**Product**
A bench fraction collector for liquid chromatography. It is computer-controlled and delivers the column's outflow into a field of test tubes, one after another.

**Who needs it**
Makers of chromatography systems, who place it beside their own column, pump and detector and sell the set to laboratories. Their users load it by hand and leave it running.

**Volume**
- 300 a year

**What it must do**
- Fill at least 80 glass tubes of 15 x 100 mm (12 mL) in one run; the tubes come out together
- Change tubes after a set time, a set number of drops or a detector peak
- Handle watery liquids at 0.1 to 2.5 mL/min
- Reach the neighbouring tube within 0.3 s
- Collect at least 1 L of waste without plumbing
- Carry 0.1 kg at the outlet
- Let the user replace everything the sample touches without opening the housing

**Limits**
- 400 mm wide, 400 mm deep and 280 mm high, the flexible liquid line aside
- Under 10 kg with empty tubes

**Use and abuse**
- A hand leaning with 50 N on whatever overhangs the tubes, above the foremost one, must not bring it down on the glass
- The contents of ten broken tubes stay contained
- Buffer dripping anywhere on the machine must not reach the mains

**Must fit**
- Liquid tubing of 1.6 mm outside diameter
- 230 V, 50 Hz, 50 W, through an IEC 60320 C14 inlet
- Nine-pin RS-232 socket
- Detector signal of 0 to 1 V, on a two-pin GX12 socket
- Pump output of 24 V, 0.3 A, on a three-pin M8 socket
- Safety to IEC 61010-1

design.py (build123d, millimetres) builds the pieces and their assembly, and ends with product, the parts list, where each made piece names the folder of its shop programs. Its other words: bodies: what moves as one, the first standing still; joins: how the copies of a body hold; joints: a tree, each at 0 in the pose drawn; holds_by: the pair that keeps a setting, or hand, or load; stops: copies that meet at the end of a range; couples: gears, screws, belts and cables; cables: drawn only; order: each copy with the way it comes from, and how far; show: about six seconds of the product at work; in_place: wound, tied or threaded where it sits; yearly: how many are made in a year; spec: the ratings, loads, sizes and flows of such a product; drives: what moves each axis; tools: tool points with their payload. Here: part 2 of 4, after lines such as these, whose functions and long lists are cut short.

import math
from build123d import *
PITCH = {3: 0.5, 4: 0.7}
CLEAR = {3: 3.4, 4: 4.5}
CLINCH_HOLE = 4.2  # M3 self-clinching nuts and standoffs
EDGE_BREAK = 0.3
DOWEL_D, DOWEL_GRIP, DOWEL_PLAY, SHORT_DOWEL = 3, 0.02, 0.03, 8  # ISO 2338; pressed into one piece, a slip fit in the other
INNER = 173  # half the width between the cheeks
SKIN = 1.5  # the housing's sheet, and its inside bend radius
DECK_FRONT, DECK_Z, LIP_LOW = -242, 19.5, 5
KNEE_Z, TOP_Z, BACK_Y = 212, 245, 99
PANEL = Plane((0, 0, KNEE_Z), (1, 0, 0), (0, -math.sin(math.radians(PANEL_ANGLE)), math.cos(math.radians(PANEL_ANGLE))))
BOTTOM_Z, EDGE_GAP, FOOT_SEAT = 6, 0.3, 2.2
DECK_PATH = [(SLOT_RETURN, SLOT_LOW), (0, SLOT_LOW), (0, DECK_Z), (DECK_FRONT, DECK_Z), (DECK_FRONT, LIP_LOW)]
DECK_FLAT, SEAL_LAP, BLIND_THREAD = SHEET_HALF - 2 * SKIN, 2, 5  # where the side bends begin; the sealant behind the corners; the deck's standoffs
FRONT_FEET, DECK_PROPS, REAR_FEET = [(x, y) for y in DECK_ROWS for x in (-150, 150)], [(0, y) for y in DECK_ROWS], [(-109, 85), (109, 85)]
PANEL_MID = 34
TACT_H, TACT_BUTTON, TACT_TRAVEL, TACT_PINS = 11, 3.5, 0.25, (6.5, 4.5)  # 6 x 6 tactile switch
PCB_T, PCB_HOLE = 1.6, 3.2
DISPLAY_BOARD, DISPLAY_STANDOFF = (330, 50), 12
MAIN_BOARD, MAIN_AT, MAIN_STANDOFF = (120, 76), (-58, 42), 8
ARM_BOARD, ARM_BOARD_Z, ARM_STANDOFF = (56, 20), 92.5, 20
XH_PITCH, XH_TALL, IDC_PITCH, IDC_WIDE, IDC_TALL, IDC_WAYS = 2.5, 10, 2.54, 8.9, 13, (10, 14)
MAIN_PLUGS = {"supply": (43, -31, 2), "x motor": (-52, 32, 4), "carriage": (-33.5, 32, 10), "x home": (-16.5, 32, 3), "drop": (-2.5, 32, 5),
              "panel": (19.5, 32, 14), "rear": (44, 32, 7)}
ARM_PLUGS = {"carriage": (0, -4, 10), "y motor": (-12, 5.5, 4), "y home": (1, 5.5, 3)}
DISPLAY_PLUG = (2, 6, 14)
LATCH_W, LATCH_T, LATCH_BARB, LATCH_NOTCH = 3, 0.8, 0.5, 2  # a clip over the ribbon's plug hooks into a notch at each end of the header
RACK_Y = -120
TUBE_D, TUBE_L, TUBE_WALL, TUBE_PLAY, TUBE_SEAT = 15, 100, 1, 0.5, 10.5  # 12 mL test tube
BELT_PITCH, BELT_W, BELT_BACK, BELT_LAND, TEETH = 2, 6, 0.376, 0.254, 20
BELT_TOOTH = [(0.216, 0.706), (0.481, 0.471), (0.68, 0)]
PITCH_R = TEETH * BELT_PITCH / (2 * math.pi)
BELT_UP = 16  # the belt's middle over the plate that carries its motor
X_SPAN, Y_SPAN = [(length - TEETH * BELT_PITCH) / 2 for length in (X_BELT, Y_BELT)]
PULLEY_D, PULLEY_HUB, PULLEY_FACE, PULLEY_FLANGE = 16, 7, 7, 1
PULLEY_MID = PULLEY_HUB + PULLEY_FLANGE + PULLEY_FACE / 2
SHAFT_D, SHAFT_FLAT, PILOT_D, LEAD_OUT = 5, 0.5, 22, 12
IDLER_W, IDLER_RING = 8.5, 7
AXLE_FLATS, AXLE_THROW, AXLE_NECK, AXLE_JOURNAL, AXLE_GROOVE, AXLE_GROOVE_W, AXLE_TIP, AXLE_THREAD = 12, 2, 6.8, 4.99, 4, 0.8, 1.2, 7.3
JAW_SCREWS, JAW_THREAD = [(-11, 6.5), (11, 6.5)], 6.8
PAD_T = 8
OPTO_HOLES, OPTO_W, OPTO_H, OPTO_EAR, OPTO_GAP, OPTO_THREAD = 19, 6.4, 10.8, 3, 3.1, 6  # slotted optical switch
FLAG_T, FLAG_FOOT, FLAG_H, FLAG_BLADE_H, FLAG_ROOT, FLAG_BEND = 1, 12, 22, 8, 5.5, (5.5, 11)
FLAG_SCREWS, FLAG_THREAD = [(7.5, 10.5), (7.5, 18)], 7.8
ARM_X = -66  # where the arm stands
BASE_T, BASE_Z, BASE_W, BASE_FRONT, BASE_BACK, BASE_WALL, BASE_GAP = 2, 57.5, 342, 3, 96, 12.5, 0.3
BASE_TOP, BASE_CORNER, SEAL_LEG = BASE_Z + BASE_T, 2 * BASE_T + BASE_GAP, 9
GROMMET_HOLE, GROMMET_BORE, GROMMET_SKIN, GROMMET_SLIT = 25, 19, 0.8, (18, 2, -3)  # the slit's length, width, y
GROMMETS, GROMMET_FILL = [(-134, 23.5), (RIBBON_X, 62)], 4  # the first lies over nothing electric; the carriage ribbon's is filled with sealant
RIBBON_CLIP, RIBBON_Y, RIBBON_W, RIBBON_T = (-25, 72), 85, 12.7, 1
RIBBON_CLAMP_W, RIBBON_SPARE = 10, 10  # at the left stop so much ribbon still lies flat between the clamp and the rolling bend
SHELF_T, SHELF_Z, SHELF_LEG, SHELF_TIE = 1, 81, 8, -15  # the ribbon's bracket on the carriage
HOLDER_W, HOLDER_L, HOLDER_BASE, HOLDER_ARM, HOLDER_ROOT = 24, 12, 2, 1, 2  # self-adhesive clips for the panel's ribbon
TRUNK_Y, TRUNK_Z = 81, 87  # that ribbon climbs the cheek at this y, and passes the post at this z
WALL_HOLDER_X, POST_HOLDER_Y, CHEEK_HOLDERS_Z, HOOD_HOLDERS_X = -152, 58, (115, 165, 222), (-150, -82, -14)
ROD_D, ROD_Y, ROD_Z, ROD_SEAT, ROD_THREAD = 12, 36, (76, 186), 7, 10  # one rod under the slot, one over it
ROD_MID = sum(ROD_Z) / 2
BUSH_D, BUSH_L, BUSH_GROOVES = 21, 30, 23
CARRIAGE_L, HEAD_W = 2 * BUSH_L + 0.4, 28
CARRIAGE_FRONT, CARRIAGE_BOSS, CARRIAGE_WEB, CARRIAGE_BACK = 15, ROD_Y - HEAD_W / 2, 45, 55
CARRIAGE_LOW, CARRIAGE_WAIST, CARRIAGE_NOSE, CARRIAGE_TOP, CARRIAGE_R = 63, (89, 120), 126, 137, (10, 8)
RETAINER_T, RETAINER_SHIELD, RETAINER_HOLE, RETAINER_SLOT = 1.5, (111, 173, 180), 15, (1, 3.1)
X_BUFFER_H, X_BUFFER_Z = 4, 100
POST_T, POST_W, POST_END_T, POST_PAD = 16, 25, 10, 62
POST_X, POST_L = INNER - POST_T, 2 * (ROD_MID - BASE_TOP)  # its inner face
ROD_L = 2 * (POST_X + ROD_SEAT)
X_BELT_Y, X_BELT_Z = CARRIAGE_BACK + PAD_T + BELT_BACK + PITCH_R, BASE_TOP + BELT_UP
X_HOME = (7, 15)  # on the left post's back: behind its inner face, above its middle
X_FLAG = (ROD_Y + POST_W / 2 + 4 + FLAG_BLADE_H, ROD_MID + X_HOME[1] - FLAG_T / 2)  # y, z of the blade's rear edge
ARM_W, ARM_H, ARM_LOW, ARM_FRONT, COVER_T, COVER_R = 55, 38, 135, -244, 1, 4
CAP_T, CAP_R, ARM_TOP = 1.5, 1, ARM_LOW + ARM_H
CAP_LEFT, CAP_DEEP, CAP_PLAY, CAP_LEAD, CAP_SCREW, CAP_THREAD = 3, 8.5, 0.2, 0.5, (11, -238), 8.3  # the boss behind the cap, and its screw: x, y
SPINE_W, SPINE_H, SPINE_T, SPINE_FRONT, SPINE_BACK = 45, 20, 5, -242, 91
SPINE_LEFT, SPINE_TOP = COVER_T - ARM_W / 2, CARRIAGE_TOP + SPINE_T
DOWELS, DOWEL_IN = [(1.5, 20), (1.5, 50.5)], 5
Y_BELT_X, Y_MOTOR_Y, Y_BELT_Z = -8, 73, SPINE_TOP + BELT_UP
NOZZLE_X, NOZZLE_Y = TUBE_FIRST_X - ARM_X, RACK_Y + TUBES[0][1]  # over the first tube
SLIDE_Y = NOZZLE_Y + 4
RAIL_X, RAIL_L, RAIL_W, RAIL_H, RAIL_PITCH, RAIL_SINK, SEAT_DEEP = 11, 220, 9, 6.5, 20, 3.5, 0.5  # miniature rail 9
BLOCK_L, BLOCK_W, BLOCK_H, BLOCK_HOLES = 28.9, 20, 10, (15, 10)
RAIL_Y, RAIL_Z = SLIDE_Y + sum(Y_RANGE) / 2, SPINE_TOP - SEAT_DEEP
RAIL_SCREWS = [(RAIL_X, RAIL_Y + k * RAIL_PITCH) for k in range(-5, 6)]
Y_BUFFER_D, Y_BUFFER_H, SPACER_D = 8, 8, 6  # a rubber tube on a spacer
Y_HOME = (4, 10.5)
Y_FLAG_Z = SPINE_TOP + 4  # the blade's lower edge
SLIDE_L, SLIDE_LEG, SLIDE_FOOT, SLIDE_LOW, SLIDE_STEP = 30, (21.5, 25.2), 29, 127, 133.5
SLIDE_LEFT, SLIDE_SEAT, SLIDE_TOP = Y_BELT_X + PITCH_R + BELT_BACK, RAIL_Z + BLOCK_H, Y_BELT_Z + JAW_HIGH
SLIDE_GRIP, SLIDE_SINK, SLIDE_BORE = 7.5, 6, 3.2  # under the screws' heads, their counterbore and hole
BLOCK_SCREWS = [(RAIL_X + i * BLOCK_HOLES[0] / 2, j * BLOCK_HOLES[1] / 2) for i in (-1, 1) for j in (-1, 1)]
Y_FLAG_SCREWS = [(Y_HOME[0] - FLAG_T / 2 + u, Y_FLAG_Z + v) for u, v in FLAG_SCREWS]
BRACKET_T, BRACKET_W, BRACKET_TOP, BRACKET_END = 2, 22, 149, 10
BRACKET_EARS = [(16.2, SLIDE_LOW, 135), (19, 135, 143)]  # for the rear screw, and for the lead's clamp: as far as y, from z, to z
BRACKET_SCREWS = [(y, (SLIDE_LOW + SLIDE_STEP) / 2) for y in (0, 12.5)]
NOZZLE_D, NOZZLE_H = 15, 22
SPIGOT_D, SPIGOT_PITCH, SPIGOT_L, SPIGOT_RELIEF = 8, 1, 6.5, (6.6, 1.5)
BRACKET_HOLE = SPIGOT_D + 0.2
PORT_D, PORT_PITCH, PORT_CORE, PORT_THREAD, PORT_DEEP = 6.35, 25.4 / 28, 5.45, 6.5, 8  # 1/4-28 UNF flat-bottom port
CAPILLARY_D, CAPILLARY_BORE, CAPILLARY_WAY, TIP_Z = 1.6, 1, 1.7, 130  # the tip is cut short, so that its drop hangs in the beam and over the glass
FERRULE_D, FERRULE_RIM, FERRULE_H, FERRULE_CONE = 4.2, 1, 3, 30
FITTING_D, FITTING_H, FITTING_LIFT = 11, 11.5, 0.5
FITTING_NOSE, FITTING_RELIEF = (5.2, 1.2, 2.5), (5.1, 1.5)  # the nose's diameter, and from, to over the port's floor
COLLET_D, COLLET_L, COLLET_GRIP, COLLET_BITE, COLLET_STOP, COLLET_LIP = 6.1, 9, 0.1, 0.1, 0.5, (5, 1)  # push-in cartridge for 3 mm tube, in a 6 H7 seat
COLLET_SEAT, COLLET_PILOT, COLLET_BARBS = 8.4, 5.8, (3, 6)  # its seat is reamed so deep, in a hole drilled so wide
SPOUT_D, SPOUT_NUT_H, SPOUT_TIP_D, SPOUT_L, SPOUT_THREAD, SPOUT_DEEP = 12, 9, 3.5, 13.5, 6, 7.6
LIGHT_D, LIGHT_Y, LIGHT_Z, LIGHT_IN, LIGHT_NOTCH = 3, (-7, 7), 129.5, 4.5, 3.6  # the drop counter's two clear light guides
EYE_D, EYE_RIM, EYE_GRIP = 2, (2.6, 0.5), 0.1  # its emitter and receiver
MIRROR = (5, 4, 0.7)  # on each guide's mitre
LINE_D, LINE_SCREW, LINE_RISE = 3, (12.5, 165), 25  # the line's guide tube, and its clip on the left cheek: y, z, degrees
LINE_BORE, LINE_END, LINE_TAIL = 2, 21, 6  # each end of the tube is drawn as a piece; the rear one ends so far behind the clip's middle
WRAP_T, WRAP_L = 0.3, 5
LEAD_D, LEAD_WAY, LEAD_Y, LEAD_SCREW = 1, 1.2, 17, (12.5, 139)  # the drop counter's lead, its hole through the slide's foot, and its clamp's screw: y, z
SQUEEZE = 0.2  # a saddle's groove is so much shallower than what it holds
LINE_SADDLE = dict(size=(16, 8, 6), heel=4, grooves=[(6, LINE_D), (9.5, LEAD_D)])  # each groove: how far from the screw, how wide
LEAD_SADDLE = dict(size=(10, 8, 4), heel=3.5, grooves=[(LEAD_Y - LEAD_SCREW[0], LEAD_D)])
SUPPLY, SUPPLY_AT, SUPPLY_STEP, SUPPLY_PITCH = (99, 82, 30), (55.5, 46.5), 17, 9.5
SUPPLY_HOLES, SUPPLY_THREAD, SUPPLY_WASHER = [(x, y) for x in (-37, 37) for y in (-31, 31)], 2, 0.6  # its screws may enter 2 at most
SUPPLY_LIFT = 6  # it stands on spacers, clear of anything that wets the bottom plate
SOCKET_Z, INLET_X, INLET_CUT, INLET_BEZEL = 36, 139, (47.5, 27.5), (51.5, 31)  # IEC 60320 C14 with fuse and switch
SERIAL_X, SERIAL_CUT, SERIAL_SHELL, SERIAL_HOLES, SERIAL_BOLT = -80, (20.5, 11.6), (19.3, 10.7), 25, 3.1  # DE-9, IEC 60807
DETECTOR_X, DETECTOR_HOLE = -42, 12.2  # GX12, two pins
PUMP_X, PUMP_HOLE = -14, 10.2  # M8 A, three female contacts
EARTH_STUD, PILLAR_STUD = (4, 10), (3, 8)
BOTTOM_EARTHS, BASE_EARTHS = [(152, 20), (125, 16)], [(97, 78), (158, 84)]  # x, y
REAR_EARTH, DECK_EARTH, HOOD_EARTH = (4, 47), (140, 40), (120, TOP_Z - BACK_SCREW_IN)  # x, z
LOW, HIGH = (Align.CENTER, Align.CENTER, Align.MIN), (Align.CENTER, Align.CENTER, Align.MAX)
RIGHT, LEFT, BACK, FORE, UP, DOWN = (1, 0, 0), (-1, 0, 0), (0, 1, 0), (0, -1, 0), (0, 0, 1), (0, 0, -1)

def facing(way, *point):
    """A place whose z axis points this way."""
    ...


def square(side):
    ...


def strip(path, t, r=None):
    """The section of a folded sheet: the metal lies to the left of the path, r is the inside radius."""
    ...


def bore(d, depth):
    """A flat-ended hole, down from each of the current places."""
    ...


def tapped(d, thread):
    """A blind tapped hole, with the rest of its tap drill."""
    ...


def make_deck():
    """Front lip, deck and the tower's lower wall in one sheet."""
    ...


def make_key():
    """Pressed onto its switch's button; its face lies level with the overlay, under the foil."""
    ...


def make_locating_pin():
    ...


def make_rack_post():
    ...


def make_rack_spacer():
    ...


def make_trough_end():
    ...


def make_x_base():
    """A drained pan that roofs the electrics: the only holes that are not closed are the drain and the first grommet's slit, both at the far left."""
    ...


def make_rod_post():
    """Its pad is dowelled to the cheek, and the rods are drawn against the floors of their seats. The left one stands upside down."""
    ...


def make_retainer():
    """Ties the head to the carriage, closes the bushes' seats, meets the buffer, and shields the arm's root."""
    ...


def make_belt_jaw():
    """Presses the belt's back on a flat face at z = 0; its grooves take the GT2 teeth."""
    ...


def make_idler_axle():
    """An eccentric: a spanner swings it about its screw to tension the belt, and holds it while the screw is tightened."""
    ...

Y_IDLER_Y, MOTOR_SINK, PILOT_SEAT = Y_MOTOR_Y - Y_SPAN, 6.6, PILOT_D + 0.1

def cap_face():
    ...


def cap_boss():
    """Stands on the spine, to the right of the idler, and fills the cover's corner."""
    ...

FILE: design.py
def make_arm_cap():
    """Closes the arm's front, and takes a hand's weight from the cover into the spine."""
    back = Plane.XZ.offset(-ARM_FRONT - CAP_T)
    with BuildPart() as cap:
        with BuildSketch(back):
            add(cap_face())
        extrude(amount=CAP_T)
        with BuildSketch(back):
            add(cap_boss())
        extrude(amount=-CAP_DEEP)
        chamfer(cap.edges().group_by(Axis.Y)[-1], CAP_LEAD)
        with Locations(facing(DOWN, *CAP_SCREW, SPINE_TOP)):
            tapped(3, CAP_THREAD)
    return cap.part


def make_slide():
    """Sits on the rail's block, backs the belt, and reaches out under the cover's right edge. Its foot keeps the drop counter's electrics on the dry side."""
    with BuildPart() as slide:
        with BuildSketch(Plane.XZ):
            Polygon((SLIDE_LEFT, SLIDE_SEAT), (SLIDE_LEG[0], SLIDE_SEAT), (SLIDE_LEG[0], SLIDE_LOW), (SLIDE_FOOT, SLIDE_LOW), (SLIDE_FOOT, SLIDE_STEP),
                    (SLIDE_LEG[1], SLIDE_STEP), (SLIDE_LEG[1], SLIDE_TOP), (SLIDE_LEFT, SLIDE_TOP), align=None)
        extrude(amount=SLIDE_L / 2, both=True)
        with Locations(*[(x, y, SLIDE_TOP) for x, y in BLOCK_SCREWS]):
            bore(SLIDE_SINK, SLIDE_TOP - SLIDE_SEAT - SLIDE_GRIP)
            bore(SLIDE_BORE, SLIDE_TOP - SLIDE_SEAT)
        with Locations(*[facing(LEFT, SLIDE_LEFT, u, Y_BELT_Z + v) for u, v in JAW_SCREWS]):
            tapped(3, JAW_THREAD)
        with Locations(*[facing(BACK, x, SLIDE_L / 2, z) for x, z in Y_FLAG_SCREWS]):
            tapped(3, FLAG_THREAD)
        with Locations(*[facing(RIGHT, SLIDE_FOOT, NOZZLE_Y - SLIDE_Y + y, z) for y, z in BRACKET_SCREWS]):  # tapped M3
            bore(3, SLIDE_FOOT - SLIDE_LEG[0])
        with Locations(*[facing(RIGHT, SLIDE_FOOT, NOZZLE_Y - SLIDE_Y + y, LIGHT_Z) for y in LIGHT_Y]):  # a light guide plugs each, with an eye behind it
            bore(LIGHT_D - EYE_GRIP, LIGHT_IN)
            bore(EYE_D - EYE_GRIP, SLIDE_FOOT - SLIDE_LEG[0])
        with Locations(facing(RIGHT, SLIDE_FOOT, NOZZLE_Y - SLIDE_Y + LEAD_Y, LIGHT_Z)):
            bore(LEAD_WAY, SLIDE_FOOT - SLIDE_LEG[0])
    return slide.part


# ======== Nozzle: the capillary runs through it unbroken and is the only wetted part; each drop falls from its end straight into the tube

def make_nozzle_bracket():
    leg, low = SLIDE_FOOT - NOZZLE_X, SLIDE_LOW - BRACKET_TOP
    with BuildPart() as bracket:
        with BuildSketch(Plane.XZ):
            add(strip([(BRACKET_END, 0), (leg, 0), (leg, low)], BRACKET_T))
        extrude(amount=BRACKET_W / 2, both=True)
        fillet(bracket.edges().filter_by(Axis.Z).group_by(Axis.X)[-1], 2)
        bore(BRACKET_HOLE, BRACKET_T)
        for reach, start, end in BRACKET_EARS:
            with Locations((leg, 0, start - BRACKET_TOP)):
                Box(BRACKET_T, reach, end - start, align=Align.MIN)
        with BuildSketch(Plane.YZ.offset(leg)):
            with Locations((LEAD_SCREW[0], LEAD_SCREW[1] - BRACKET_TOP)):  # tapped M3
                Circle(1.5)
            with Locations(*[(y, z - BRACKET_TOP) for y, z in BRACKET_SCREWS]):
                Circle(CLEAR[3] / 2)
            with Locations(*[(y, low) for y in LIGHT_Y]):
                SlotCenterToCenter(2 * (LIGHT_Z - SLIDE_LOW), LIGHT_NOTCH, rotation=90)
        extrude(amount=BRACKET_T, mode=Mode.SUBTRACT)
    return bracket.part


def make_nozzle_body():
    (root, relief), floor, way = SPIGOT_RELIEF, NOZZLE_H - PORT_DEEP, CAPILLARY_WAY / 2
    with BuildPart() as body:
        with BuildSketch(Plane.XZ):
            Polygon((way, -SPIGOT_L), (SPIGOT_D / 2 - 0.7, -SPIGOT_L), (SPIGOT_D / 2, 0.7 - SPIGOT_L), (SPIGOT_D / 2, -relief), (root / 2, -relief), (root / 2, 0),
                    (NOZZLE_D / 2, 0), (NOZZLE_D / 2, NOZZLE_H - 0.5), (NOZZLE_D / 2 - 0.5, NOZZLE_H), (PORT_D / 2, NOZZLE_H), (PORT_D / 2, NOZZLE_H - PORT_THREAD),
                    (PORT_CORE / 2, NOZZLE_H - PORT_THREAD), (PORT_CORE / 2, floor), (way, floor), align=None)
        revolve(axis=Axis.Z)
    return body.part


def make_spout():
    """The nut that holds the nozzle in its bracket; its stem keeps the capillary's end on the fall line."""
    core, way = SPIGOT_D - SPIGOT_PITCH, CAPILLARY_WAY / 2
    with BuildPart() as spout:
        with BuildSketch(Plane.XZ):
            Polygon((SPIGOT_D / 2, 0), (SPOUT_D / 2, 0), (SPOUT_D / 2, 1 - SPOUT_NUT_H), (SPOUT_D / 2 - 1, -SPOUT_NUT_H), (SPOUT_TIP_D / 2, -SPOUT_NUT_H),
                    (SPOUT_TIP_D / 2, 1.5 - SPOUT_L), (SPOUT_TIP_D / 2 - 0.4, -SPOUT_L), (way, -SPOUT_L), (way, -SPOUT_DEEP),
                    (core / 2, -SPOUT_DEEP), (core / 2, -SPOUT_THREAD), (SPIGOT_D / 2, -SPOUT_THREAD), align=None)
        revolve(axis=Axis.Z)
    return spout.part


FITTING_HEAD = PORT_DEEP + FITTING_LIFT
FITTING_TOP = FITTING_HEAD + FITTING_H


def ferrule_radius(z):
    return FERRULE_D / 2 - (z - FERRULE_RIM) * math.tan(math.radians(FERRULE_CONE))


def make_fitting():
    """A 1/4-28 nut, z from the port's floor. Its cone closes the ferrule on the capillary; its head holds the push-in cartridge, in which the guide tube can swivel."""
    (nose, low, start), (root, relief), way = FITTING_NOSE, FITTING_RELIEF, CAPILLARY_WAY / 2
    slope, seat = math.tan(math.radians(FERRULE_CONE)), (COLLET_D - COLLET_GRIP) / 2
    cone = low + (ferrule_radius(low) - way) / slope
    with BuildPart() as fitting:
        with BuildSketch(Plane.XZ):
            Polygon((ferrule_radius(low), low), (nose / 2, low), (nose / 2, start - (PORT_D - nose) / 2), (PORT_D / 2, start), (PORT_D / 2, FITTING_HEAD - relief),
                    (root / 2, FITTING_HEAD - relief), (root / 2, FITTING_HEAD), (FITTING_D / 2, FITTING_HEAD), (FITTING_D / 2, FITTING_TOP - 0.5), (FITTING_D / 2 - 0.5, FITTING_TOP),
                    (seat + EDGE_BREAK, FITTING_TOP), (seat, FITTING_TOP - EDGE_BREAK / slope), (seat, FITTING_TOP - COLLET_SEAT), (COLLET_PILOT / 2, FITTING_TOP - COLLET_SEAT),
                    (COLLET_PILOT / 2, FITTING_TOP - COLLET_L), (way, FITTING_TOP - COLLET_L), (way, cone), align=None)
        revolve(axis=Axis.Z)
    return fitting.part


LIGHT_L, MITRE = NOZZLE_X - SLIDE_FOOT + LIGHT_IN, Plane((0, 0, 0), (1, 1, 0), (1, -1, 0))


def make_light_guide():
    """A mirror cemented on its mitre, wet or dry, turns the beam across the hanging drop, 3.6 clear of it; the light jumps when the drop lets go."""
    with BuildPart() as guide:
        with Locations(facing(RIGHT, -LIGHT_L, 0, 0)):
            Cylinder(LIGHT_D / 2, LIGHT_L + LIGHT_D, align=LOW)
        split(bisect_by=MITRE, keep=Keep.BOTTOM)
    return guide.part


def make_saddle(size, heel, grooves):
    """Screwed down on a flat face at z = 0, with the screw at the origin; it squeezes what lies along y in its grooves."""
    with BuildPart() as saddle:
        with Locations((heel, 0, 0)):
            Box(*size, align=(Align.MAX, Align.CENTER, Align.MIN))
        with BuildSketch(Plane.XZ):
            for reach, d in grooves:
                with Locations((-reach, -SQUEEZE)):
                    SlotCenterToCenter(d, d, rotation=90)
        extrude(amount=size[1] / 2, both=True, mode=Mode.SUBTRACT)
        Hole(CLEAR[3] / 2)
    return saddle.part


def make_line_clip():
    return make_saddle(**LINE_SADDLE)


def make_lead_clamp():
    return make_saddle(**LEAD_SADDLE)


# ======== Bought parts

def make_ring(d, inside, high, z=0):
    with BuildPart() as ring:
        with Locations((0, 0, z)):
            Cylinder(d / 2, high, align=LOW)
        if inside:
            Hole(inside / 2)
    return ring.part


def make_screw(standard, d, length):
    """ISO4762 cap screw, ISO7380 button screw or ISO7045 pan screw."""
    head, high, key = {("ISO4762", 3): (5.5, 3, 2.5), ("ISO4762", 4): (7, 4, 3), ("ISO7380", 3): (5.7, 1.65, 2), ("ISO7380", 4): (7.6, 2.2, 2.5),
                       ("ISO7045", 3): (5.6, 2.4, 0)}[standard, d]
    r, tip = head / 2, 0.12 * d
    crown = {"ISO4762": [(r, 0), (r, 0.9 * high), (0.9 * r, high)], "ISO7380": [(r, 0), (r, 0.15 * high), (0.8 * r, 0.62 * high), (0.45 * r, high)],
             "ISO7045": [(r, 0), (r, 0.45 * high), (0.58 * r, high)]}[standard]
    with BuildPart() as screw:
        with BuildSketch(Plane.XZ):
            Polygon((0, -length), (d / 2 - tip, -length), (d / 2, tip - length), (d / 2, 0), *crown, (0, high), align=None)
        revolve(axis=Axis.Z)
        with BuildSketch(Plane.XY.offset(high)):
            if key:
                RegularPolygon(key / 2, 6, major_radius=False)
            else:
                Rectangle(d, 0.7)
                Rectangle(0.7, d)
        extrude(amount=-0.55 * high, mode=Mode.SUBTRACT)
    return screw.part


def make_hex_screw(d, length, flats, high):
    with BuildPart() as screw:
        Cylinder(d / 2, length, align=HIGH)
        chamfer(screw.edges().group_by(Axis.Z)[0], 0.12 * d)
        with BuildSketch():
            RegularPolygon(flats / 2, 6, major_radius=False)
        extrude(amount=high)
    return screw.part


def make_nut(d, flats, high, z=0):
    with BuildPart() as nut:
        with BuildSketch(Plane.XY.offset(z)):
            RegularPolygon(flats / 2, 6, major_radius=False)
            Circle(d / 2, mode=Mode.SUBTRACT)
        extrude(amount=high)
    return nut.part


def make_clinch_nut():
    with BuildPart() as nut:
        Cylinder(6.3 / 2, 1.5, align=LOW)
        Cylinder(CLINCH_HOLE / 2, 0.9, align=HIGH)
        Hole(1.5)
    return nut.part


def make_blind_standoff():
    """Its closed head leaves the deck without a hole."""
    with BuildPart() as standoff:
        Cylinder(CLINCH_HOLE / 2, DECK_Z - BOTTOM_Z - SKIN, align=LOW)
        with Locations((0, 0, DECK_Z - BOTTOM_Z - SKIN)):
            bore(3, BLIND_THREAD)
    return standoff.part


def make_hex_standoff(length, stud=0):
    """M3, 5.5 across flats: tapped at both ends, or with a stud below."""
    with BuildPart() as standoff:
        Cylinder(3.25, length, align=LOW)
        chamfer(standoff.edges().filter_by(GeomType.CIRCLE), 0.45)
        with BuildSketch():
            RegularPolygon(5.5 / 2, 6, major_radius=False, rotation=30)
        extrude(amount=length, mode=Mode.INTERSECT)
        with Locations((0, 0, length), *([] if stud else [facing(DOWN, 0, 0, 0)])):
            bore(3, min(6, length - 0.5) if stud else 8)
        if stud:
            Cylinder(1.5, stud, align=HIGH)
    return standoff.part


def make_e_clip():
    with BuildPart() as clip:
        with BuildSketch():
            Circle(4.5)
            Circle(AXLE_GROOVE / 2, mode=Mode.SUBTRACT)
            Polygon((0, 0), (1.1, 1.67), (5, 2.6), (5, -2.6), (1.1, -1.67), align=None, mode=Mode.SUBTRACT)
        extrude(amount=0.7)
    return clip.part


def motor_block(size, top, tall):
    with BuildPart() as block:
        with Locations((0, 0, top)):
            Box(size["side"], size["side"], tall, align=HIGH)
        chamfer(block.edges().filter_by(Axis.Z), size["corner"])
    return block.part


def make_motor_caps(size):
    with BuildPart() as caps:
        add(motor_block(size, 0, size["front"]))
        add(motor_block(size, size["rear"] - size["length"], size["rear"]))
        Cylinder(PILOT_D / 2, 2, align=LOW)
        with Locations((0, 0, 2)):
            bore(SHAFT_D + 0.2, size["front"] + 1)
        with Locations(*square(size["holes"])):
            bore(3, size["deep"])
        with Locations(motor_leads(size, 0)):
            Box(4 * size["wire"] + 1.5, 4, size["wire"] + 1.5, mode=Mode.SUBTRACT)
        with Locations(*[facing(DOWN, x, y, -size["length"]) for x, y in square(size["holes"])]):
            bore((size["side"] - size["holes"]) / 2, 1.2)
    return caps.part


def motor_leads(size, out):
    return 0, -size["side"] / 2 - out, 0.6 * size["rear"] - size["length"]


def make_motor_leads(size):
    with BuildPart() as leads:
        with Locations(facing(FORE, *motor_leads(size, -2))):
            with Locations(*[(0, k * size["wire"] * 1.05) for k in (-1.5, -0.5, 0.5, 1.5)]):
                Cylinder(size["wire"] / 2, LEAD_OUT + 2, align=LOW)
    return leads.part


def make_motor_stator(size):
    return motor_block(size, -size["front"], size["length"] - size["front"] - size["rear"])


def make_motor_shaft(size):
    with BuildPart() as shaft:
        with Locations((0, 0, size["shaft"])):
            Cylinder(SHAFT_D / 2, size["shaft"] + size["front"] - 1.2, align=HIGH)
        chamfer(shaft.edges().group_by(Axis.Z)[-1], 0.3)
        with Locations((0, SHAFT_D / 2 - SHAFT_FLAT, size["shaft"])):
            Box(SHAFT_D, SHAFT_D, size["shaft"] - 6, align=(Align.CENTER, Align.MIN, Align.MAX), mode=Mode.SUBTRACT)
    return shaft.part


def gt2_teeth():
    with BuildSketch() as groove:
        Polygon((0.3, 0.7), (-0.75, 0.56), (-0.75, -0.56), (0.3, -0.7), align=None)
        fillet(groove.vertices().sort_by(Axis.X)[:2], 0.5)
    with BuildSketch() as teeth:
        Circle(PITCH_R - BELT_LAND)
        with PolarLocations(PITCH_R - BELT_LAND, TEETH):
            add(groove.sketch, mode=Mode.SUBTRACT)
    return teeth.sketch


def make_pulley():
    with BuildPart() as pulley:
        Cylinder(PULLEY_D / 2, PULLEY_HUB + PULLEY_FLANGE, align=LOW)
        with BuildSketch(Plane.XY.offset(PULLEY_HUB + PULLEY_FLANGE)):
            add(gt2_teeth())
        extrude(amount=PULLEY_FACE)
        with Locations((0, 0, PULLEY_MID + PULLEY_FACE / 2)):
            Cylinder(PULLEY_D / 2, PULLEY_FLANGE, align=LOW)
        Hole(SHAFT_D / 2)
        with Locations(facing(BACK, 0, PULLEY_D / 2, PULLEY_HUB / 2), facing(RIGHT, PULLEY_D / 2, 0, PULLEY_HUB / 2)):
            bore(3, PULLEY_D / 2 - 1.6)
    return pulley.part


def make_pulley_screws():
    """One bears on the shaft's flat, the other on its round."""
    with BuildPart() as screws:
        for way, start in ((BACK, SHAFT_D / 2 - SHAFT_FLAT), (RIGHT, SHAFT_D / 2)):
            top = Plane(Vector(way) * (start + 5) + Vector(0, 0, PULLEY_HUB / 2), z_dir=way)
            with Locations(top):
                Cylinder(1.5, 5, align=HIGH)
            with BuildSketch(top):
                RegularPolygon(0.75, 6, major_radius=False)
            extrude(amount=-2.5, mode=Mode.SUBTRACT)
    return screws.part


def make_idler():
    with BuildPart() as idler:
        with BuildSketch():
            add(gt2_teeth())
        extrude(amount=PULLEY_FACE / 2, both=True)
        with Locations((0, 0, PULLEY_FACE / 2 + 0.3), (0, 0, -PULLEY_FACE / 2 - 0.3)):
            Cylinder(PULLEY_D / 2, 0.6)
        Hole(IDLER_RING / 2 + 0.05)
    return idler.part


def make_idler_ring():
    with BuildPart() as ring:
        add(make_ring(IDLER_RING, SHAFT_D, IDLER_W))
        chamfer(ring.edges().filter_by(GeomType.CIRCLE).group_by(SortBy.RADIUS)[0], 0.2)
    return ring.part


def make_belt(span):
    """Round two pulleys, at the origin and at x = span."""
    wrap = math.pi * PITCH_R

    def along(s, h):
        s %= 2 * (span + wrap)
        back, s = divmod(s, span + wrap)
        turn = max(s - span, 0) / PITCH_R
        x, y = min(s, span) + (PITCH_R + h) * math.sin(turn), (PITCH_R + h) * math.cos(turn)
        return (span - x, -y) if back else (x, y)

    tooth = [(-u, depth) for u, depth in BELT_TOOTH[::-1]] + BELT_TOOTH
    inside = Wire.make_polygon([along(k * BELT_PITCH + u, -BELT_LAND - depth) for k in range(round(span) + TEETH) for u, depth in tooth])
    with BuildSketch() as back:
        with Locations((span / 2, 0)):
            SlotCenterToCenter(span, 2 * (PITCH_R + BELT_BACK))
    with BuildPart() as belt:
        extrude(Face(back.face().outer_wire(), [inside]), amount=BELT_W, dir=UP)
    return belt.part


def make_rod():
    with BuildPart() as rod:
        Cylinder(ROD_D / 2, ROD_L)
        chamfer(rod.edges().filter_by(GeomType.CIRCLE), 0.5)
        with Locations(facing(UP, 0, 0, ROD_L / 2), facing(DOWN, 0, 0, -ROD_L / 2)):
            tapped(4, ROD_THREAD)
    return rod.part


def make_ball_bush():
    with BuildPart() as bush:
        Cylinder(BUSH_D / 2, BUSH_L, align=LOW)
        chamfer(bush.edges().filter_by(GeomType.CIRCLE), 0.4)
        with Locations((0, 0, (BUSH_L - BUSH_GROOVES) / 2), (0, 0, (BUSH_L + BUSH_GROOVES) / 2 - 1.3)):
            add(make_ring(BUSH_D + 1, BUSH_D - 1, 1.3), mode=Mode.SUBTRACT)
        Hole(ROD_D / 2 + 0.02)
    return bush.part


def rail_bar(length, play):
    w, waist, h = RAIL_W / 2 + play, 3.7 + play, RAIL_H
    half = [(w, -play), (w, 0.45 * h), (waist, 0.58 * h), (waist, 0.68 * h), (w, 0.8 * h), (w, 0.95 * h + play), (w - 0.05 * h, h + play)]
    with BuildPart() as bar:
        with BuildSketch(Plane.XZ):
            Polygon(*half, *[(-x, z) for x, z in half[::-1]], align=None)
        extrude(amount=length / 2, both=True)
    return bar.part


def make_rail():
    with BuildPart() as rail:
        add(rail_bar(RAIL_L, 0))
        with Locations(*[(0, y - RAIL_Y, RAIL_H) for _, y in RAIL_SCREWS]):
            CounterBoreHole(3.5 / 2, 3, RAIL_SINK)
    return rail.part


def make_rail_block():
    with BuildPart() as block:
        with Locations((0, 0, 2)):
            Box(BLOCK_W, 18.9, BLOCK_H - 2, align=LOW)
            Box(BLOCK_W - 0.6, BLOCK_L, BLOCK_H - 2.4, align=LOW)
        add(rail_bar(BLOCK_L, 0.15), mode=Mode.SUBTRACT)
        with Locations(*[(x - RAIL_X, y, BLOCK_H) for x, y in BLOCK_SCREWS]):
            bore(3, 3)
    return block.part


def make_home_switch():
    with BuildPart() as switch:
        with BuildSketch():
            SlotCenterToCenter(OPTO_HOLES - 0.8, OPTO_W)
            with GridLocations(OPTO_HOLES, 0, 2, 1):
                Circle(3.2 / 2, mode=Mode.SUBTRACT)
        extrude(amount=OPTO_EAR)
        with GridLocations(OPTO_GAP + 4.4, 0, 2, 1):
            Box(4.4, OPTO_W, OPTO_H, align=LOW)
    return switch.part


def make_bumper():
    with BuildPart() as bumper:
        Cone(3.35, 4, X_BUFFER_H, align=HIGH)
    return bumper.part


def make_foot():
    with BuildPart() as foot:
        Cone(5, 6, BOTTOM_Z, align=HIGH)
        fillet(foot.edges().group_by(Axis.Z)[0], 0.8)
        Hole(3.3 / 2)
        with Locations((0, 0, -FOOT_SEAT)):
            bore(6.8, BOTTOM_Z)
        with Locations((0, 0, 1 - FOOT_SEAT)):
            bore(8.4, 1)
    return foot.part

def make_grommet():
    """Blind: the leads pass through a slit in its skin, which closes on them."""
    with BuildPart() as grommet:
        with Locations((0, 0, 1), (0, 0, -BASE_T - 1)):
            Cylinder(GROMMET_HOLE / 2 + 3, 2)
        fillet(grommet.edges().filter_by(GeomType.CIRCLE), 0.8)
        Cylinder(GROMMET_HOLE / 2, BASE_T, align=HIGH)
        with Locations((0, 0, 2 - GROMMET_SKIN)):
            bore(GROMMET_BORE, 2 * BASE_T + 2)
        with BuildSketch():
            with Locations((0, GROMMET_SLIT[2])):
                SlotOverall(*GROMMET_SLIT[:2])
        extrude(amount=2, mode=Mode.SUBTRACT)
    return grommet.part


def make_corner_seal():
    """Sealant in one corner of the X base, which lies to +x and +y."""
    with BuildPart() as seal:
        Box(BASE_CORNER, BASE_CORNER, BASE_WALL, align=Align.MIN)
        with BuildSketch(Plane.XY.offset(BASE_T)):
            Polygon((BASE_T, BASE_T), (SEAL_LEG, BASE_T), (BASE_T, SEAL_LEG), align=None)
        extrude(amount=BASE_WALL - BASE_T)
        with Locations((BASE_W / 2, -BASE_FRONT, -BASE_Z)):
            add(make_x_base(), mode=Mode.SUBTRACT)
    return seal.part


def make_ribbon_seal():
    """Sealant that fills a grommet's slit and cup round the carriage's ribbon."""
    with BuildPart() as seal:
        with Locations((0, 0, 2 - GROMMET_SKIN)):
            Cylinder(GROMMET_BORE / 2, GROMMET_FILL, align=HIGH)
        with BuildSketch(Plane.XY.offset(2)):
            with Locations((0, GROMMET_SLIT[2])):
                SlotOverall(*GROMMET_SLIT[:2])
        extrude(amount=-GROMMET_SKIN)
        with Locations((0, GROMMET_SLIT[2], 2)):
            Box(RIBBON_W, RIBBON_T, GROMMET_SKIN + GROMMET_FILL, align=HIGH, mode=Mode.SUBTRACT)
    return seal.part


def make_right_seal():
    """Sealant between deck and cheek, struck off flush: it fills the bends' gutters and the corners' reliefs from the front lip to the slot."""
    reach = 2 * SKIN + 1 + SEAL_LAP
    with BuildPart() as seal:
        with BuildSketch(Plane.YZ.offset(INNER)):
            add(strip(DECK_PATH, SKIN))
        extrude(amount=DECK_FLAT - INNER)
        with BuildSketch(Plane.YZ.offset(INNER)):  # it is pressed through the rear corner, and keys behind the sheet
            add(strip([(0, DECK_Z + reach), (0, DECK_Z), (-reach, DECK_Z)], 2 * SKIN, SKIN))
        extrude(amount=DECK_FLAT - INNER - SEAL_LAP)
        add(make_deck(), mode=Mode.SUBTRACT)
    return seal.part


def make_left_seal():
    with BuildPart() as seal:
        add(make_right_seal())
        mirror(about=Plane.YZ, mode=Mode.REPLACE)
    return seal.part


def make_ribbon_holder():
    """Stuck down at z = 0; the ribbon runs along y, and slips under the springy arm and its hook from +x."""
    half, under = HOLDER_W / 2, HOLDER_BASE + RIBBON_T
    with BuildPart() as holder:
        with BuildSketch(Plane.XZ):
            Polygon((-half, 0), (half, 0), (half, HOLDER_BASE), (HOLDER_ROOT - half, HOLDER_BASE), (HOLDER_ROOT - half, under), (half - HOLDER_ROOT, under),
                    (half - HOLDER_ROOT, HOLDER_BASE + RIBBON_T / 4), (half, under), (half, under + HOLDER_ARM), (-half, under + HOLDER_ARM), align=None)
        extrude(amount=HOLDER_L / 2, both=True)
    return holder.part


def make_collet():
    """A push-in cartridge, z from its floor: its barbs hold it in the fitting; its teeth bite the tube, and let go when its lip is pressed."""
    (lip, proud), r, way, teeth = COLLET_LIP, COLLET_D / 2, LINE_D / 2 + 0.03, COLLET_L - 3
    barbs = [corner for z in COLLET_BARBS for corner in ((r, z - 1.5), (r, z), (r - 0.2, z))]
    with BuildPart() as collet:
        with BuildSketch(Plane.XZ):
            Polygon((LINE_BORE / 2, 0), (r - EDGE_BREAK, 0), *barbs, (r, COLLET_L - 1.5), (r, COLLET_L), (lip / 2, COLLET_L), (lip / 2, COLLET_L + proud),
                    (way, COLLET_L + proud), (way, teeth + 1.5), ((LINE_D - COLLET_BITE) / 2, teeth + 1), ((LINE_D - COLLET_BITE) / 2, teeth), (way, teeth),
                    (way, COLLET_STOP), (LINE_BORE / 2, COLLET_STOP), align=None)
        revolve(axis=Axis.Z)
    return collet.part


LEAD_OFF = (LINE_D + LEAD_D) / 2


def make_line_wrap():
    """The first turns of the spiral wrap round the guide tube, on the z axis, and the lead behind it; drawn closed"""
    lean = math.asin((LINE_D - LEAD_D) / 2 / LEAD_OFF)
    with BuildPart() as wrap:
        for grow, mode in ((WRAP_T, Mode.ADD), (0, Mode.SUBTRACT)):
            rounds = [(0, LINE_D / 2 + grow), (LEAD_OFF, LEAD_D / 2 + grow)]
            flank = [(r * math.cos(lean), y + r * math.sin(lean)) for y, r in rounds]
            with BuildSketch():
                Polygon(*flank, *[(-x, y) for x, y in flank[::-1]], align=None)
                for y, r in rounds:
                    with Locations((0, y)):
                        Circle(r)
            extrude(amount=WRAP_L, mode=mode)
    return wrap.part


def make_mirror():
    """Its bright side, at z = 0, is cemented to the mitre; its glass shields the metal."""
    with BuildPart() as glass:
        Box(*MIRROR, align=LOW)
    return glass.part


CLIP_HOLE, CLIP_GRIP = 4.4, 2.6
WASHER_T, LUG_T = {3: 0.5, 4: 0.8}, 0.75


def make_ribbon_clamp():
    """The screw is at the origin, the ribbon runs along y at -x."""
    reach = RIBBON_Y - RIBBON_CLIP[1]
    with BuildPart() as clamp:
        with Locations((5, 0, 0)):
            Box(5 + reach + RIBBON_W / 2, RIBBON_CLAMP_W, CLIP_GRIP, align=(Align.MAX, Align.CENTER, Align.MIN))
        fillet(clamp.edges().filter_by(Axis.Z).group_by(Axis.X)[-1], 4)
        with Locations((-reach, 0, 0)):
            Box(RIBBON_W + 1, RIBBON_CLAMP_W, RIBBON_T, align=LOW, mode=Mode.SUBTRACT)
        Hole(CLIP_HOLE / 2)
    return clamp.part


def make_cable_tie():
    """Drawn tight round the shelf, with the ribbon under and over it."""
    high = SHELF_T + 2 * RIBBON_T
    with BuildPart() as tie:
        with BuildSketch(Plane.YZ):
            RectangleRounded(RIBBON_W + 2, high + 2, 1.3)
            RectangleRounded(RIBBON_W, high, 0.3, mode=Mode.SUBTRACT)
        extrude(amount=1.25, both=True)
        with Locations((0, 0, high / 2)):
            Box(4.7, 5, 3.6, align=LOW)
    return tie.part


def make_test_tube():
    with BuildPart() as tube:
        for r, mode in ((TUBE_D / 2, Mode.ADD), (TUBE_D / 2 - TUBE_WALL, Mode.SUBTRACT)):
            with Locations((0, 0, TUBE_D / 2)):
                Cylinder(r, TUBE_L - TUBE_D / 2, align=LOW, mode=mode)
                Sphere(r, arc_size2=0, align=HIGH, mode=mode)
    return tube.part


def make_ferrule():
    with BuildPart() as ferrule:
        with BuildSketch(Plane.XZ):
            Polygon((CAPILLARY_D / 2 - 0.02, 0), (FERRULE_D / 2, 0), (FERRULE_D / 2, FERRULE_RIM), (ferrule_radius(FERRULE_H), FERRULE_H), (CAPILLARY_D / 2 - 0.02, FERRULE_H), align=None)
        revolve(axis=Axis.Z)
    return ferrule.part


def make_eye():
    """A lens on its base, which lies on z = 0."""
    with BuildPart() as eye:
        Cylinder(EYE_D / 2, SLIDE_FOOT - LIGHT_IN - SLIDE_LEG[0], align=HIGH)
        Cylinder(EYE_RIM[0] / 2, EYE_RIM[1], align=LOW)
    return eye.part


def make_serrated_washer():
    with BuildPart() as washer:
        add(make_ring(8, 4.3, WASHER_T[4]))
        with PolarLocations(4, 11):
            Box(2, 0.3, WASHER_T[4], align=LOW, mode=Mode.SUBTRACT)
    return washer.part


def make_switch_body():
    with BuildPart() as body:
        Box(6, 6, 3.5, align=LOW)
        with Locations((0, 0, 3.5)):
            bore(TACT_BUTTON + 0.2, 1.3)
        with Locations((0, 0, 1.3)):
            with GridLocations(*TACT_PINS, 2, 2):
                Box(0.3, 0.7, 4.8, align=HIGH)
            with GridLocations(0, TACT_PINS[1], 1, 2):
                Box(TACT_PINS[0], 0.7, 0.3, align=HIGH)
    return body.part


def header_length(ways):
    return (ways / 2 - 1) * IDC_PITCH + 10.2 if ways in IDC_WAYS else (ways - 1) * XH_PITCH + 4.9


def make_connector(ways):
    """A keyed header with its plug in it: JST XH, or a box header with a ribbon plug."""
    ribbon = ways in IDC_WAYS
    long, (wide, tall) = header_length(ways), (IDC_WIDE, IDC_TALL) if ribbon else (5.75, XH_TALL)
    with BuildPart() as connector:
        Box(long, wide, 0.7 * tall, align=LOW)
        Box(long - 1.8, wide - 1.8, tall, align=LOW)
        with Locations((0, -wide / 2, 0.25 * tall)):  # the key's slot
            Box(3, 1, tall, align=LOW, mode=Mode.SUBTRACT)
        if ribbon:
            with GridLocations(long, 0, 2, 1):
                Box(2 * LATCH_BARB + 0.2, LATCH_W + 0.4, LATCH_NOTCH, align=LOW, mode=Mode.SUBTRACT)
    return connector.part


def make_plug_latch():
    """Snaps over the display's plug, which hangs downward, and holds it in its header."""
    half = header_length(DISPLAY_PLUG[2]) / 2
    with BuildPart() as latch:
        with BuildSketch(Plane.XZ):
            Polygon((0, IDC_TALL), (half, IDC_TALL), (half, LATCH_NOTCH), (half - LATCH_BARB, LATCH_NOTCH), (half, LATCH_NOTCH / 4), (half + LATCH_T, LATCH_NOTCH / 4),
                    (half + LATCH_T, IDC_TALL + LATCH_T), (0, IDC_TALL + LATCH_T), align=None)
            mirror(about=Plane.YZ)
        extrude(amount=LATCH_W / 2, both=True)
    return latch.part


SUPPLY_TERMINALS = [((SUPPLY[0] - SUPPLY_STEP) / 2, 3 - SUPPLY[1] / 2 + (k + 0.5) * SUPPLY_PITCH, SUPPLY[2] - 13) for k in range(5)]  # V+, V-, PE, N, L
TERMINALS_Y, TERMINALS_W = SUPPLY_TERMINALS[2][1], 5 * SUPPLY_PITCH + 1.5


def make_supply():
    long, wide, high = SUPPLY
    with BuildPart() as supply:
        with Locations((-SUPPLY_STEP / 2, 0, 0)):
            Box(long - SUPPLY_STEP, wide, high, align=LOW)
        Box(long, wide, 1.5, align=LOW)
        with Locations((SUPPLY_TERMINALS[0][0] - 1, TERMINALS_Y, 0)):
            Box(SUPPLY_STEP - 2, TERMINALS_W, high - 13, align=LOW)
            with GridLocations(0, SUPPLY_PITCH, 1, 6):
                Box(SUPPLY_STEP - 2, 1.5, high - 5, align=LOW)
        with Locations(*SUPPLY_TERMINALS):
            Cylinder(3.3, 2.5, align=LOW)
        with Locations((-SUPPLY_STEP / 2, 0, high)):
            with GridLocations(8, 8, 8, 8):
                bore(5, 1)
        with Locations(*[facing(DOWN, x, y, 0) for x, y in SUPPLY_HOLES]):
            tapped(3, SUPPLY_THREAD)
    return supply.part


def make_terminal_cover():
    with BuildPart() as cover:
        with Locations((SUPPLY[0] / 2, TERMINALS_Y, SUPPLY[2] - 0.5)):
            Box(SUPPLY_STEP - 0.3, TERMINALS_W, 1.2, align=(Align.MAX, Align.CENTER, Align.MAX))
            Box(1.2, TERMINALS_W, 7, align=(Align.MAX, Align.CENTER, Align.MAX))
    return cover.part


INLET_TABS = {"L": (-7, -15.5), "N": (7, -15.5), "PE": (0, -11.5), "L in": (-4, 10.5), "N in": (4, 10.5), "L out": (-4, 17.5), "N out": (4, 17.5)}
INLET_DEEP, INLET_TAB_L, ROCKER_Y = 24, 8, 14


def make_inlet():
    with BuildPart() as inlet:
        with BuildSketch():
            RectangleRounded(*INLET_BEZEL[::-1], 2)
        extrude(amount=3)
        with BuildSketch():
            RectangleRounded(INLET_CUT[1] - 0.4, INLET_CUT[0] - 0.4, 2.3)
        extrude(amount=-INLET_DEEP)
        with BuildSketch(Plane.XY.offset(3)):
            with Locations((0, -13.5)):
                Polygon((-12.3, -8.3), (12.3, -8.3), (12.3, 3.3), (7.3, 8.3), (-7.3, 8.3), (-12.3, 3.3), align=None)
        extrude(amount=-16.5, mode=Mode.SUBTRACT)
        with Locations(*[(*INLET_TABS[pin], -14) for pin in ("L", "N", "PE")]):
            Box(2, 4, 15.5, align=LOW)
        with Locations(*[(*tab, -INLET_DEEP) for tab in INLET_TABS.values()]):
            Box(0.8, 4.8, INLET_TAB_L, align=HIGH)
        with Locations((0, ROCKER_Y, 3)):
            Box(19.2, 13, 18, mode=Mode.SUBTRACT)
        edge = INLET_CUT[1] / 2
        with BuildSketch(Plane.XZ):  # snaps behind the panel
            Polygon((edge - 0.5, -SKIN - 0.1), (edge - 0.5, -SKIN - 7), (edge + 1, -SKIN - 0.1), align=None)
            mirror(about=Plane.YZ)
        extrude(amount=4, both=True)
        with BuildSketch(Plane.XY.offset(3)):  # the fuse drawer
            Rectangle(24, 8)
            Rectangle(23, 7, mode=Mode.SUBTRACT)
        extrude(amount=-1.5, mode=Mode.SUBTRACT)
    return inlet.part


BOOT_FROM, BOOT_TO = 9.5, 48  # from the panel's face
BOOT_WALL, BOOT_NECK, BOOT_STRETCH = 1.5, 10, 1.4


def make_inlet_boot():
    """Stretched over the inlet's body; covers all its tabs."""
    inside = [side - 0.4 - BOOT_STRETCH for side in INLET_CUT[::-1]]
    with BuildPart() as boot:
        with BuildSketch(Plane.XY.offset(-BOOT_FROM)):
            RectangleRounded(*[side + 2 * BOOT_WALL for side in inside], 1.6 + BOOT_WALL)
        extrude(amount=BOOT_FROM - BOOT_TO)
        with BuildSketch(Plane.XY.offset(-BOOT_FROM)):
            RectangleRounded(*inside, 1.6)
        extrude(amount=BOOT_FROM - BOOT_TO + BOOT_WALL, mode=Mode.SUBTRACT)
        Hole(BOOT_NECK / 2)
    return boot.part


def make_rocker():
    with BuildPart() as rocker:
        with BuildSketch(Plane.XZ):
            Polygon((-8.8, 3.2), (-8.2, -3), (8.2, -3), (8.8, 3.2), (0, 1.8), align=None)
        extrude(amount=6.3, both=True)
    return rocker.part


def make_round_socket():
    with BuildPart() as socket:
        Cylinder(6, 9.5, align=LOW)
        Cylinder(7.5, 2, align=HIGH)
        Cylinder(6, 6.5, align=HIGH)
        with Locations((0, 0, 9.5)):
            bore(9.6, 8.5)
        with Locations((-2.7, 0, -10), (2.7, 0, -10)):
            Cylinder(0.5, 17.5, align=LOW)
    return socket.part


def make_pump_socket():
    """Its contacts lie sunk in the insert."""
    spots = [(1.7 * math.cos(math.radians(a)), 1.7 * math.sin(math.radians(a))) for a in (30, 150, 270)]
    with BuildPart() as socket:
        with Locations((0, 0, -7)):
            Cylinder(5, 15, align=LOW)
        Cylinder(6.5, 2, align=HIGH)
        with Locations((0, 0, 8)):
            bore(8, 7)
        Cylinder(2.7, 7.5, align=LOW)
        with Locations(*[(x, y, 7.5) for x, y in spots]):
            bore(1.1, 7)
        with Locations(*[(x, y, -7) for x, y in spots]):
            Cylinder(0.7, 3, align=HIGH)
    return socket.part


def make_serial_socket():
    with BuildPart() as socket:
        with BuildSketch():
            RectangleRounded(30.8, 12.5, 1)
            with GridLocations(SERIAL_HOLES, 0, 2, 1):
                Circle(SERIAL_BOLT / 2, mode=Mode.SUBTRACT)
        extrude(amount=1)
        with BuildSketch() as shell:
            Trapezoid(17, 8, 80, rotation=180)
            fillet(shell.vertices(), 2.2)
        extrude(amount=7)
        with BuildSketch():
            RectangleRounded(*SERIAL_SHELL, 2.5)
        extrude(amount=-5)
        pins = [(2.77 * (k - 2), 1.42) for k in range(5)] + [(2.77 * (k - 1.5), -1.42) for k in range(4)]
        with Locations(*[(x, y, 7) for x, y in pins]):
            bore(1.1, 5)
        with Locations(*[(x, y, -5) for x, y in pins]):
            Cylinder(0.7, 3, align=HIGH)
    return socket.part


def make_ring_terminal():
    with BuildPart() as terminal:
        with BuildSketch():
            Circle(4)
            Rectangle(7.5, 2.8, align=(Align.MIN, Align.CENTER))
            Circle(4.3 / 2, mode=Mode.SUBTRACT)
        extrude(amount=LUG_T)
        with BuildSketch(Plane.YZ.offset(7)):
            with Locations((0, 1.65)):
                Circle(4.3 / 2)
        extrude(amount=10)
        with Locations(facing(RIGHT, 17, 0, 1.65)):
            bore(3, 5)
    return terminal.part


# ======== Places of the sub-assemblies

ARM = Pos(ARM_X, 0, 0)
SLIDE = Pos(ARM_X, SLIDE_Y, 0)
NOZZLE = Pos(ARM_X + NOZZLE_X, NOZZLE_Y, BRACKET_TOP)
RACK = Pos(0, RACK_Y, 0)
DISPLAY = Location(PANEL) * Pos(0, PANEL_MID, -DISPLAY_STANDOFF - PCB_T)
MAIN = Pos(*MAIN_AT, BOTTOM_Z + MAIN_STANDOFF)
JUNCTION = Location(Plane((ARM_X, CARRIAGE_BACK + ARM_STANDOFF, ARM_BOARD_Z), LEFT, BACK))
POWER = Pos(*SUPPLY_AT, BOTTOM_Z + SKIN + SUPPLY_LIFT)
INLET = Location(Plane((INLET_X, BACK_Y - SKIN, SOCKET_Z), UP, BACK))
SERIAL = Location(Plane((SERIAL_X, BACK_Y, SOCKET_Z), LEFT, BACK))
DETECTOR, PUMP = [facing(BACK, x, BACK_Y - SKIN, SOCKET_Z) for x in (DETECTOR_X, PUMP_X)]
EARTHS = [(Pos(*BOTTOM_EARTHS[0], BOTTOM_Z + SKIN), SKIN, (80,)),  # place, sheet, the way each terminal points
          (Pos(*BOTTOM_EARTHS[1], BOTTOM_Z + SKIN), SKIN, (90, 30)),
          (Location(Plane((DECK_EARTH[0], SKIN, DECK_EARTH[1]), RIGHT, BACK)), SKIN, (180,)),
          (Location(Plane((*BASE_EARTHS[0], BASE_Z), RIGHT, DOWN)), BASE_T, (30, 70, 110)),
          (Pos(*BASE_EARTHS[1], BASE_TOP), BASE_T, (280,)),
          (Location(Plane((HOOD_EARTH[0], BACK_Y - 2 * SKIN, HOOD_EARTH[1]), RIGHT, FORE)), SKIN, (270,)),
          (Location(Plane((REAR_EARTH[0], BACK_Y - SKIN, REAR_EARTH[1]), RIGHT, FORE)), SKIN, (0,))]
LUGS = [stud * Pos(0, 0, WASHER_T[4] + k * LUG_T) * Rot(0, 0, turn) for stud, _, turns in EARTHS for k, turn in enumerate(turns)]
LUG_TOPS = [stud * Pos(0, 0, WASHER_T[4] + len(turns) * LUG_T) for stud, _, turns in EARTHS]
X_DRIVE, Y_DRIVE = Pos(-X_SPAN / 2, X_BELT_Y, BASE_Z), Pos(ARM_X + Y_BELT_X, Y_MOTOR_Y, CARRIAGE_TOP) * Rot(0, 0, 90)
PULLEYS = [X_DRIVE * Pos(0, 0, BASE_T + BELT_UP - PULLEY_MID), Y_DRIVE * Pos(0, 0, SPINE_T + BELT_UP - PULLEY_MID)]
AXLES = [Pos(X_SPAN / 2, X_BELT_Y, BASE_TOP), Pos(ARM_X + Y_BELT_X, Y_IDLER_Y, SPINE_TOP) * Rot(0, 0, 90)]
JAWS = [Location(Plane((ARM_X, CARRIAGE_BACK + PAD_T, X_BELT_Z), LEFT, BACK)), Location(Plane((ARM_X + SLIDE_LEFT, SLIDE_Y, Y_BELT_Z), FORE, LEFT))]
POSTS = [Pos(-POST_X, ROD_Y, ROD_MID) * Rot(0, 180, 0), Pos(POST_X, ROD_Y, ROD_MID)]
CORNERS = [Pos(side * BASE_W / 2, y, BASE_Z) * Rot(0, 0, 90 * k) for k, (side, y) in enumerate(((-1, BASE_FRONT), (1, BASE_FRONT), (1, BASE_BACK), (-1, BASE_BACK)))]
HOMES = [Location(Plane((-POST_X - X_HOME[0], ROD_Y + POST_W / 2, ROD_MID + X_HOME[1]), UP, BACK)), ARM * Pos(*Y_HOME, SPINE_TOP)]
FLAGS = [Location(Plane((ARM_X - CARRIAGE_L / 2 - RETAINER_T, *X_FLAG), UP, FORE)), SLIDE * Pos(Y_HOME[0] - FLAG_T / 2, SLIDE_L / 2, Y_FLAG_Z)]
LINE_CLIP = Location(Plane((-INNER, *LINE_SCREW), UP, RIGHT)) * Rot(0, 0, -LINE_RISE)
LEAD_CLAMP = ARM * Location(Plane((SLIDE_FOOT + BRACKET_T, NOZZLE_Y + LEAD_SCREW[0], LEAD_SCREW[1]), FORE, RIGHT))
RIBBON_CLAMP = Pos(*RIBBON_CLIP, BASE_TOP) * Rot(0, 0, -90)
GROMMET_PLACES = [Pos(*at, BASE_TOP) * Rot(0, 0, turn) for at, turn in zip(GROMMETS, (0, 180))]
HOLDERS = [Location(Plane((WALL_HOLDER_X, SKIN, TRUNK_Z), UP, BACK)), Location(Plane((-INNER, POST_HOLDER_Y, TRUNK_Z), UP, RIGHT)),
           *[Location(Plane((-INNER, TRUNK_Y, z), FORE, RIGHT)) for z in CHEEK_HOLDERS_Z], *[Location(Plane((x, TRUNK_Y, TOP_Z - SKIN), FORE, DOWN)) for x in HOOD_HOLDERS_X]]
LIGHTS = [ARM * Pos(NOZZLE_X, NOZZLE_Y + y, LIGHT_Z) * Rot(turn, 0, 0) for y, turn in zip(LIGHT_Y, (0, 180))]
PORT = NOZZLE * Pos(0, 0, NOZZLE_H - PORT_DEEP)
COLLET = PORT * Pos(0, 0, FITTING_TOP - COLLET_L)
LINE_TOP = COLLET.position.Z + COLLET_STOP + LINE_END
# Where the guide tube and the lead lie under their saddles, with z along them
IN_LINE_CLIP, IN_LEAD_CLAMP = [[place * facing(BACK, -reach, 0, d / 2 - SQUEEZE / 2) for reach, d in saddle["grooves"]]
                               for place, saddle in ((LINE_CLIP, LINE_SADDLE), (LEAD_CLAMP, LEAD_SADDLE))]
SIDES, OVER = (-1, 1), Rot(180, 0, 0)


def plug_places(ways):
    boards = [(MAIN, MAIN_PLUGS), (JUNCTION, ARM_PLUGS)]
    places = [board * Pos(x, y, PCB_T) for board, plugs in boards for x, y, n in plugs.values() if n == ways]
    return places + [DISPLAY * Pos(*DISPLAY_PLUG[:2]) * OVER] * (ways == DISPLAY_PLUG[2])


def point(place, *local):
    return [round(c, 2) for c in (place * Pos(*local)).position]


def plug(board, plugs, name):
    """Where a lead leaves this plug."""
    x, y, ways = plugs[name]
    return point(board, x, y, PCB_T + (IDC_TALL if ways in IDC_WAYS else XH_TALL))


def inlet_tab(name):
    return point(INLET, *INLET_TABS[name], -INLET_DEEP - INLET_TAB_L)


def supply_terminal(k):
    x, y, z = SUPPLY_TERMINALS[k]
    return point(POWER, x + 3.3, y, z + 1.3)


def earth_lead(start, end, *stops):
    """From one ring terminal's barrel to another's, or to a point with its direction."""
    def barrel(k, sense):
        return point(LUGS[k], 17, 0, 1.65), [round(sense * c, 2) for c in Plane(LUGS[k]).x_dir]

    ends = [barrel(lug, sense) if isinstance(lug, int) else lug for lug, sense in ((start, 1), (end, -1))]
    return cable(2, "green plastic", on("frame", ends[0], *stops, ends[1]))


def on(body, *stops):
    """Points of a cable on one body, each with its direction; on the arm and the slide x counts from the arm's middle."""
    shift = 0 if body == "frame" else ARM_X
    return [[body, [at[0] + shift, at[1], at[2]], list(way)] for at, way in stops]


def cable(d, finish, *runs):
    return {"d": d, "finish": finish, "through": sum(runs, [])}


def made(folder, material, finish, **more):
    return {"folder": folder, "material": material, "finish": finish, **more}


def bought(name, material, finish, grams, *threads, **more):
    return {"bought": name, "material": material, "finish": finish, "grams": grams, **({"threads": list(threads)} if threads else {}), **more}


def thread(male, d, start, end, pitch=None):
    return {"male": male, "d": d, "pitch": pitch or PITCH[d], "from": list(start), "to": list(end)}


def motor(axis, name, size, grams):
    holes = [thread(False, 3, (x, y, 0), (x, y, -size["deep"])) for x, y in square(size["holes"])]
    return {f"{axis} motor caps": bought(name, "aluminium", "aluminium", grams[0], *holes),
            f"{axis} motor stator": bought(name, "electrical steel", "black paint", grams[1]),
            f"{axis} motor shaft": bought(name, "stainless steel", "steel", grams[2]),
            f"{axis} motor leads": bought(name, "copper wire in pvc", "red plastic", 0.2)}


def each(piece, count, first=1):
    return [f"{piece}-{k}" for k in range(first, first + count)]


def put(copies, way=UP, travel=25, **more):
    return {"put": [copies] if isinstance(copies, str) else copies, "from": list(way), "travel": travel, **more}


def lead_in(copies, *moves):
    """The moves count from the place outward."""
    return {"put": [copies] if isinstance(copies, str) else copies, "path": [list(move) for move in moves]}


def earth_stud(k, way):
    return put(f"Earth stud-{k}", way, 12)


def earthing(k, way, *onward):
    """The steps that put lock washer, terminals and nut on the k-th stud."""
    before = sum(len(turns) for _, _, turns in EARTHS[:k - 1])
    stack = [f"Earth washer-{k}", *each("Earth terminal", len(EARTHS[k - 1][2]), before + 1), f"Earth nut-{k}"]
    return [lead_in(copy, [12 * c for c in way], *onward) if onward else put(copy, way, 12) for copy in stack]


def joined(copies, to, how):
    return [[copy, to, how] for copy in copies]


if __name__ == "__main__":
    button = {length: make_screw("ISO7380", 3, length) for length in (4, 5, 6, 8, 10, 12, 20, 25)}
    cap = {length: make_screw("ISO4762", 3, length) for length in (6, 8, 10, 16)}
    pan = {length: make_screw("ISO7045", 3, length) for length in (6, 8, 10)}
    button_4 = {length: make_screw("ISO7380", 4, length) for length in (10, 12)}
    cap_4, nut_3, nut_4, washer_4 = make_screw("ISO4762", 4, 12), make_nut(3, 5.5, 2.4), make_nut(4, 7, 3.2), make_ring(9, 4.3, WASHER_T[4])
    clinch_nut, standoff_12, standoff_8 = make_clinch_nut(), make_ring(CLINCH_HOLE, 3, DISPLAY_STANDOFF), make_ring(CLINCH_HOLE, 3, MAIN_STANDOFF)
    foot, foot_washer, pillar, seal = make_foot(), make_ring(8.4, 3.3, 1, -FOOT_SEAT), make_hex_standoff(BASE_Z - BOTTOM_Z - SKIN), make_corner_seal()
    key, switch_body, switch_button = make_key(), make_switch_body(), make_ring(TACT_BUTTON, 0, TACT_H - 2.7, 2.7)
    pin, rack_post, rack_spacer, trough_end, tube = make_locating_pin(), make_rack_post(), make_rack_spacer(), make_trough_end(), make_test_tube()
    rod_post, rod, bush, retainer, bumper = make_rod_post(), make_rod(), make_ball_bush(), make_retainer(), make_bumper()
    pulley, pulley_screws, idler, idler_ring = make_pulley(), make_pulley_screws(), make_idler(), make_idler_ring()
    axle, e_clip, jaw, home_switch, light_guide, eye = make_idler_axle(), make_e_clip(), make_belt_jaw(), make_home_switch(), make_light_guide(), make_eye()
    dowel, short_dowel, buffer = make_ring(DOWEL_D, 0, 2 * DOWEL_IN), make_ring(DOWEL_D, 0, SHORT_DOWEL), make_ring(Y_BUFFER_D, SPACER_D, Y_BUFFER_H)
    spacer, washer_3, serrated_washer = make_ring(SPACER_D, 3.2, Y_BUFFER_H), make_ring(7, 3.2, WASHER_T[3]), make_serrated_washer()
    arm_standoff, jack_post, terminal, spring_washer = make_hex_standoff(ARM_STANDOFF, 6), make_hex_standoff(5, 6), make_ring_terminal(), make_ring(7, 3.2, SUPPLY_WASHER)
    stud, pillar_stud = [make_ring(d, 0, length) for d, length in (EARTH_STUD, PILLAR_STUD)]
    blind_standoff, supply_spacer, grommet, holder = make_blind_standoff(), make_ring(SPACER_D, 3.2, SUPPLY_LIFT), make_grommet(), make_ribbon_holder()
    guide_tube, glass = make_ring(LINE_D, LINE_BORE, LINE_END), make_mirror()
    connector = {ways: make_connector(ways) for ways in (2, 3, 4, 5, 7, 10, 14)}
    feet, panel = FRONT_FEET + REAR_FEET, Location(PANEL)
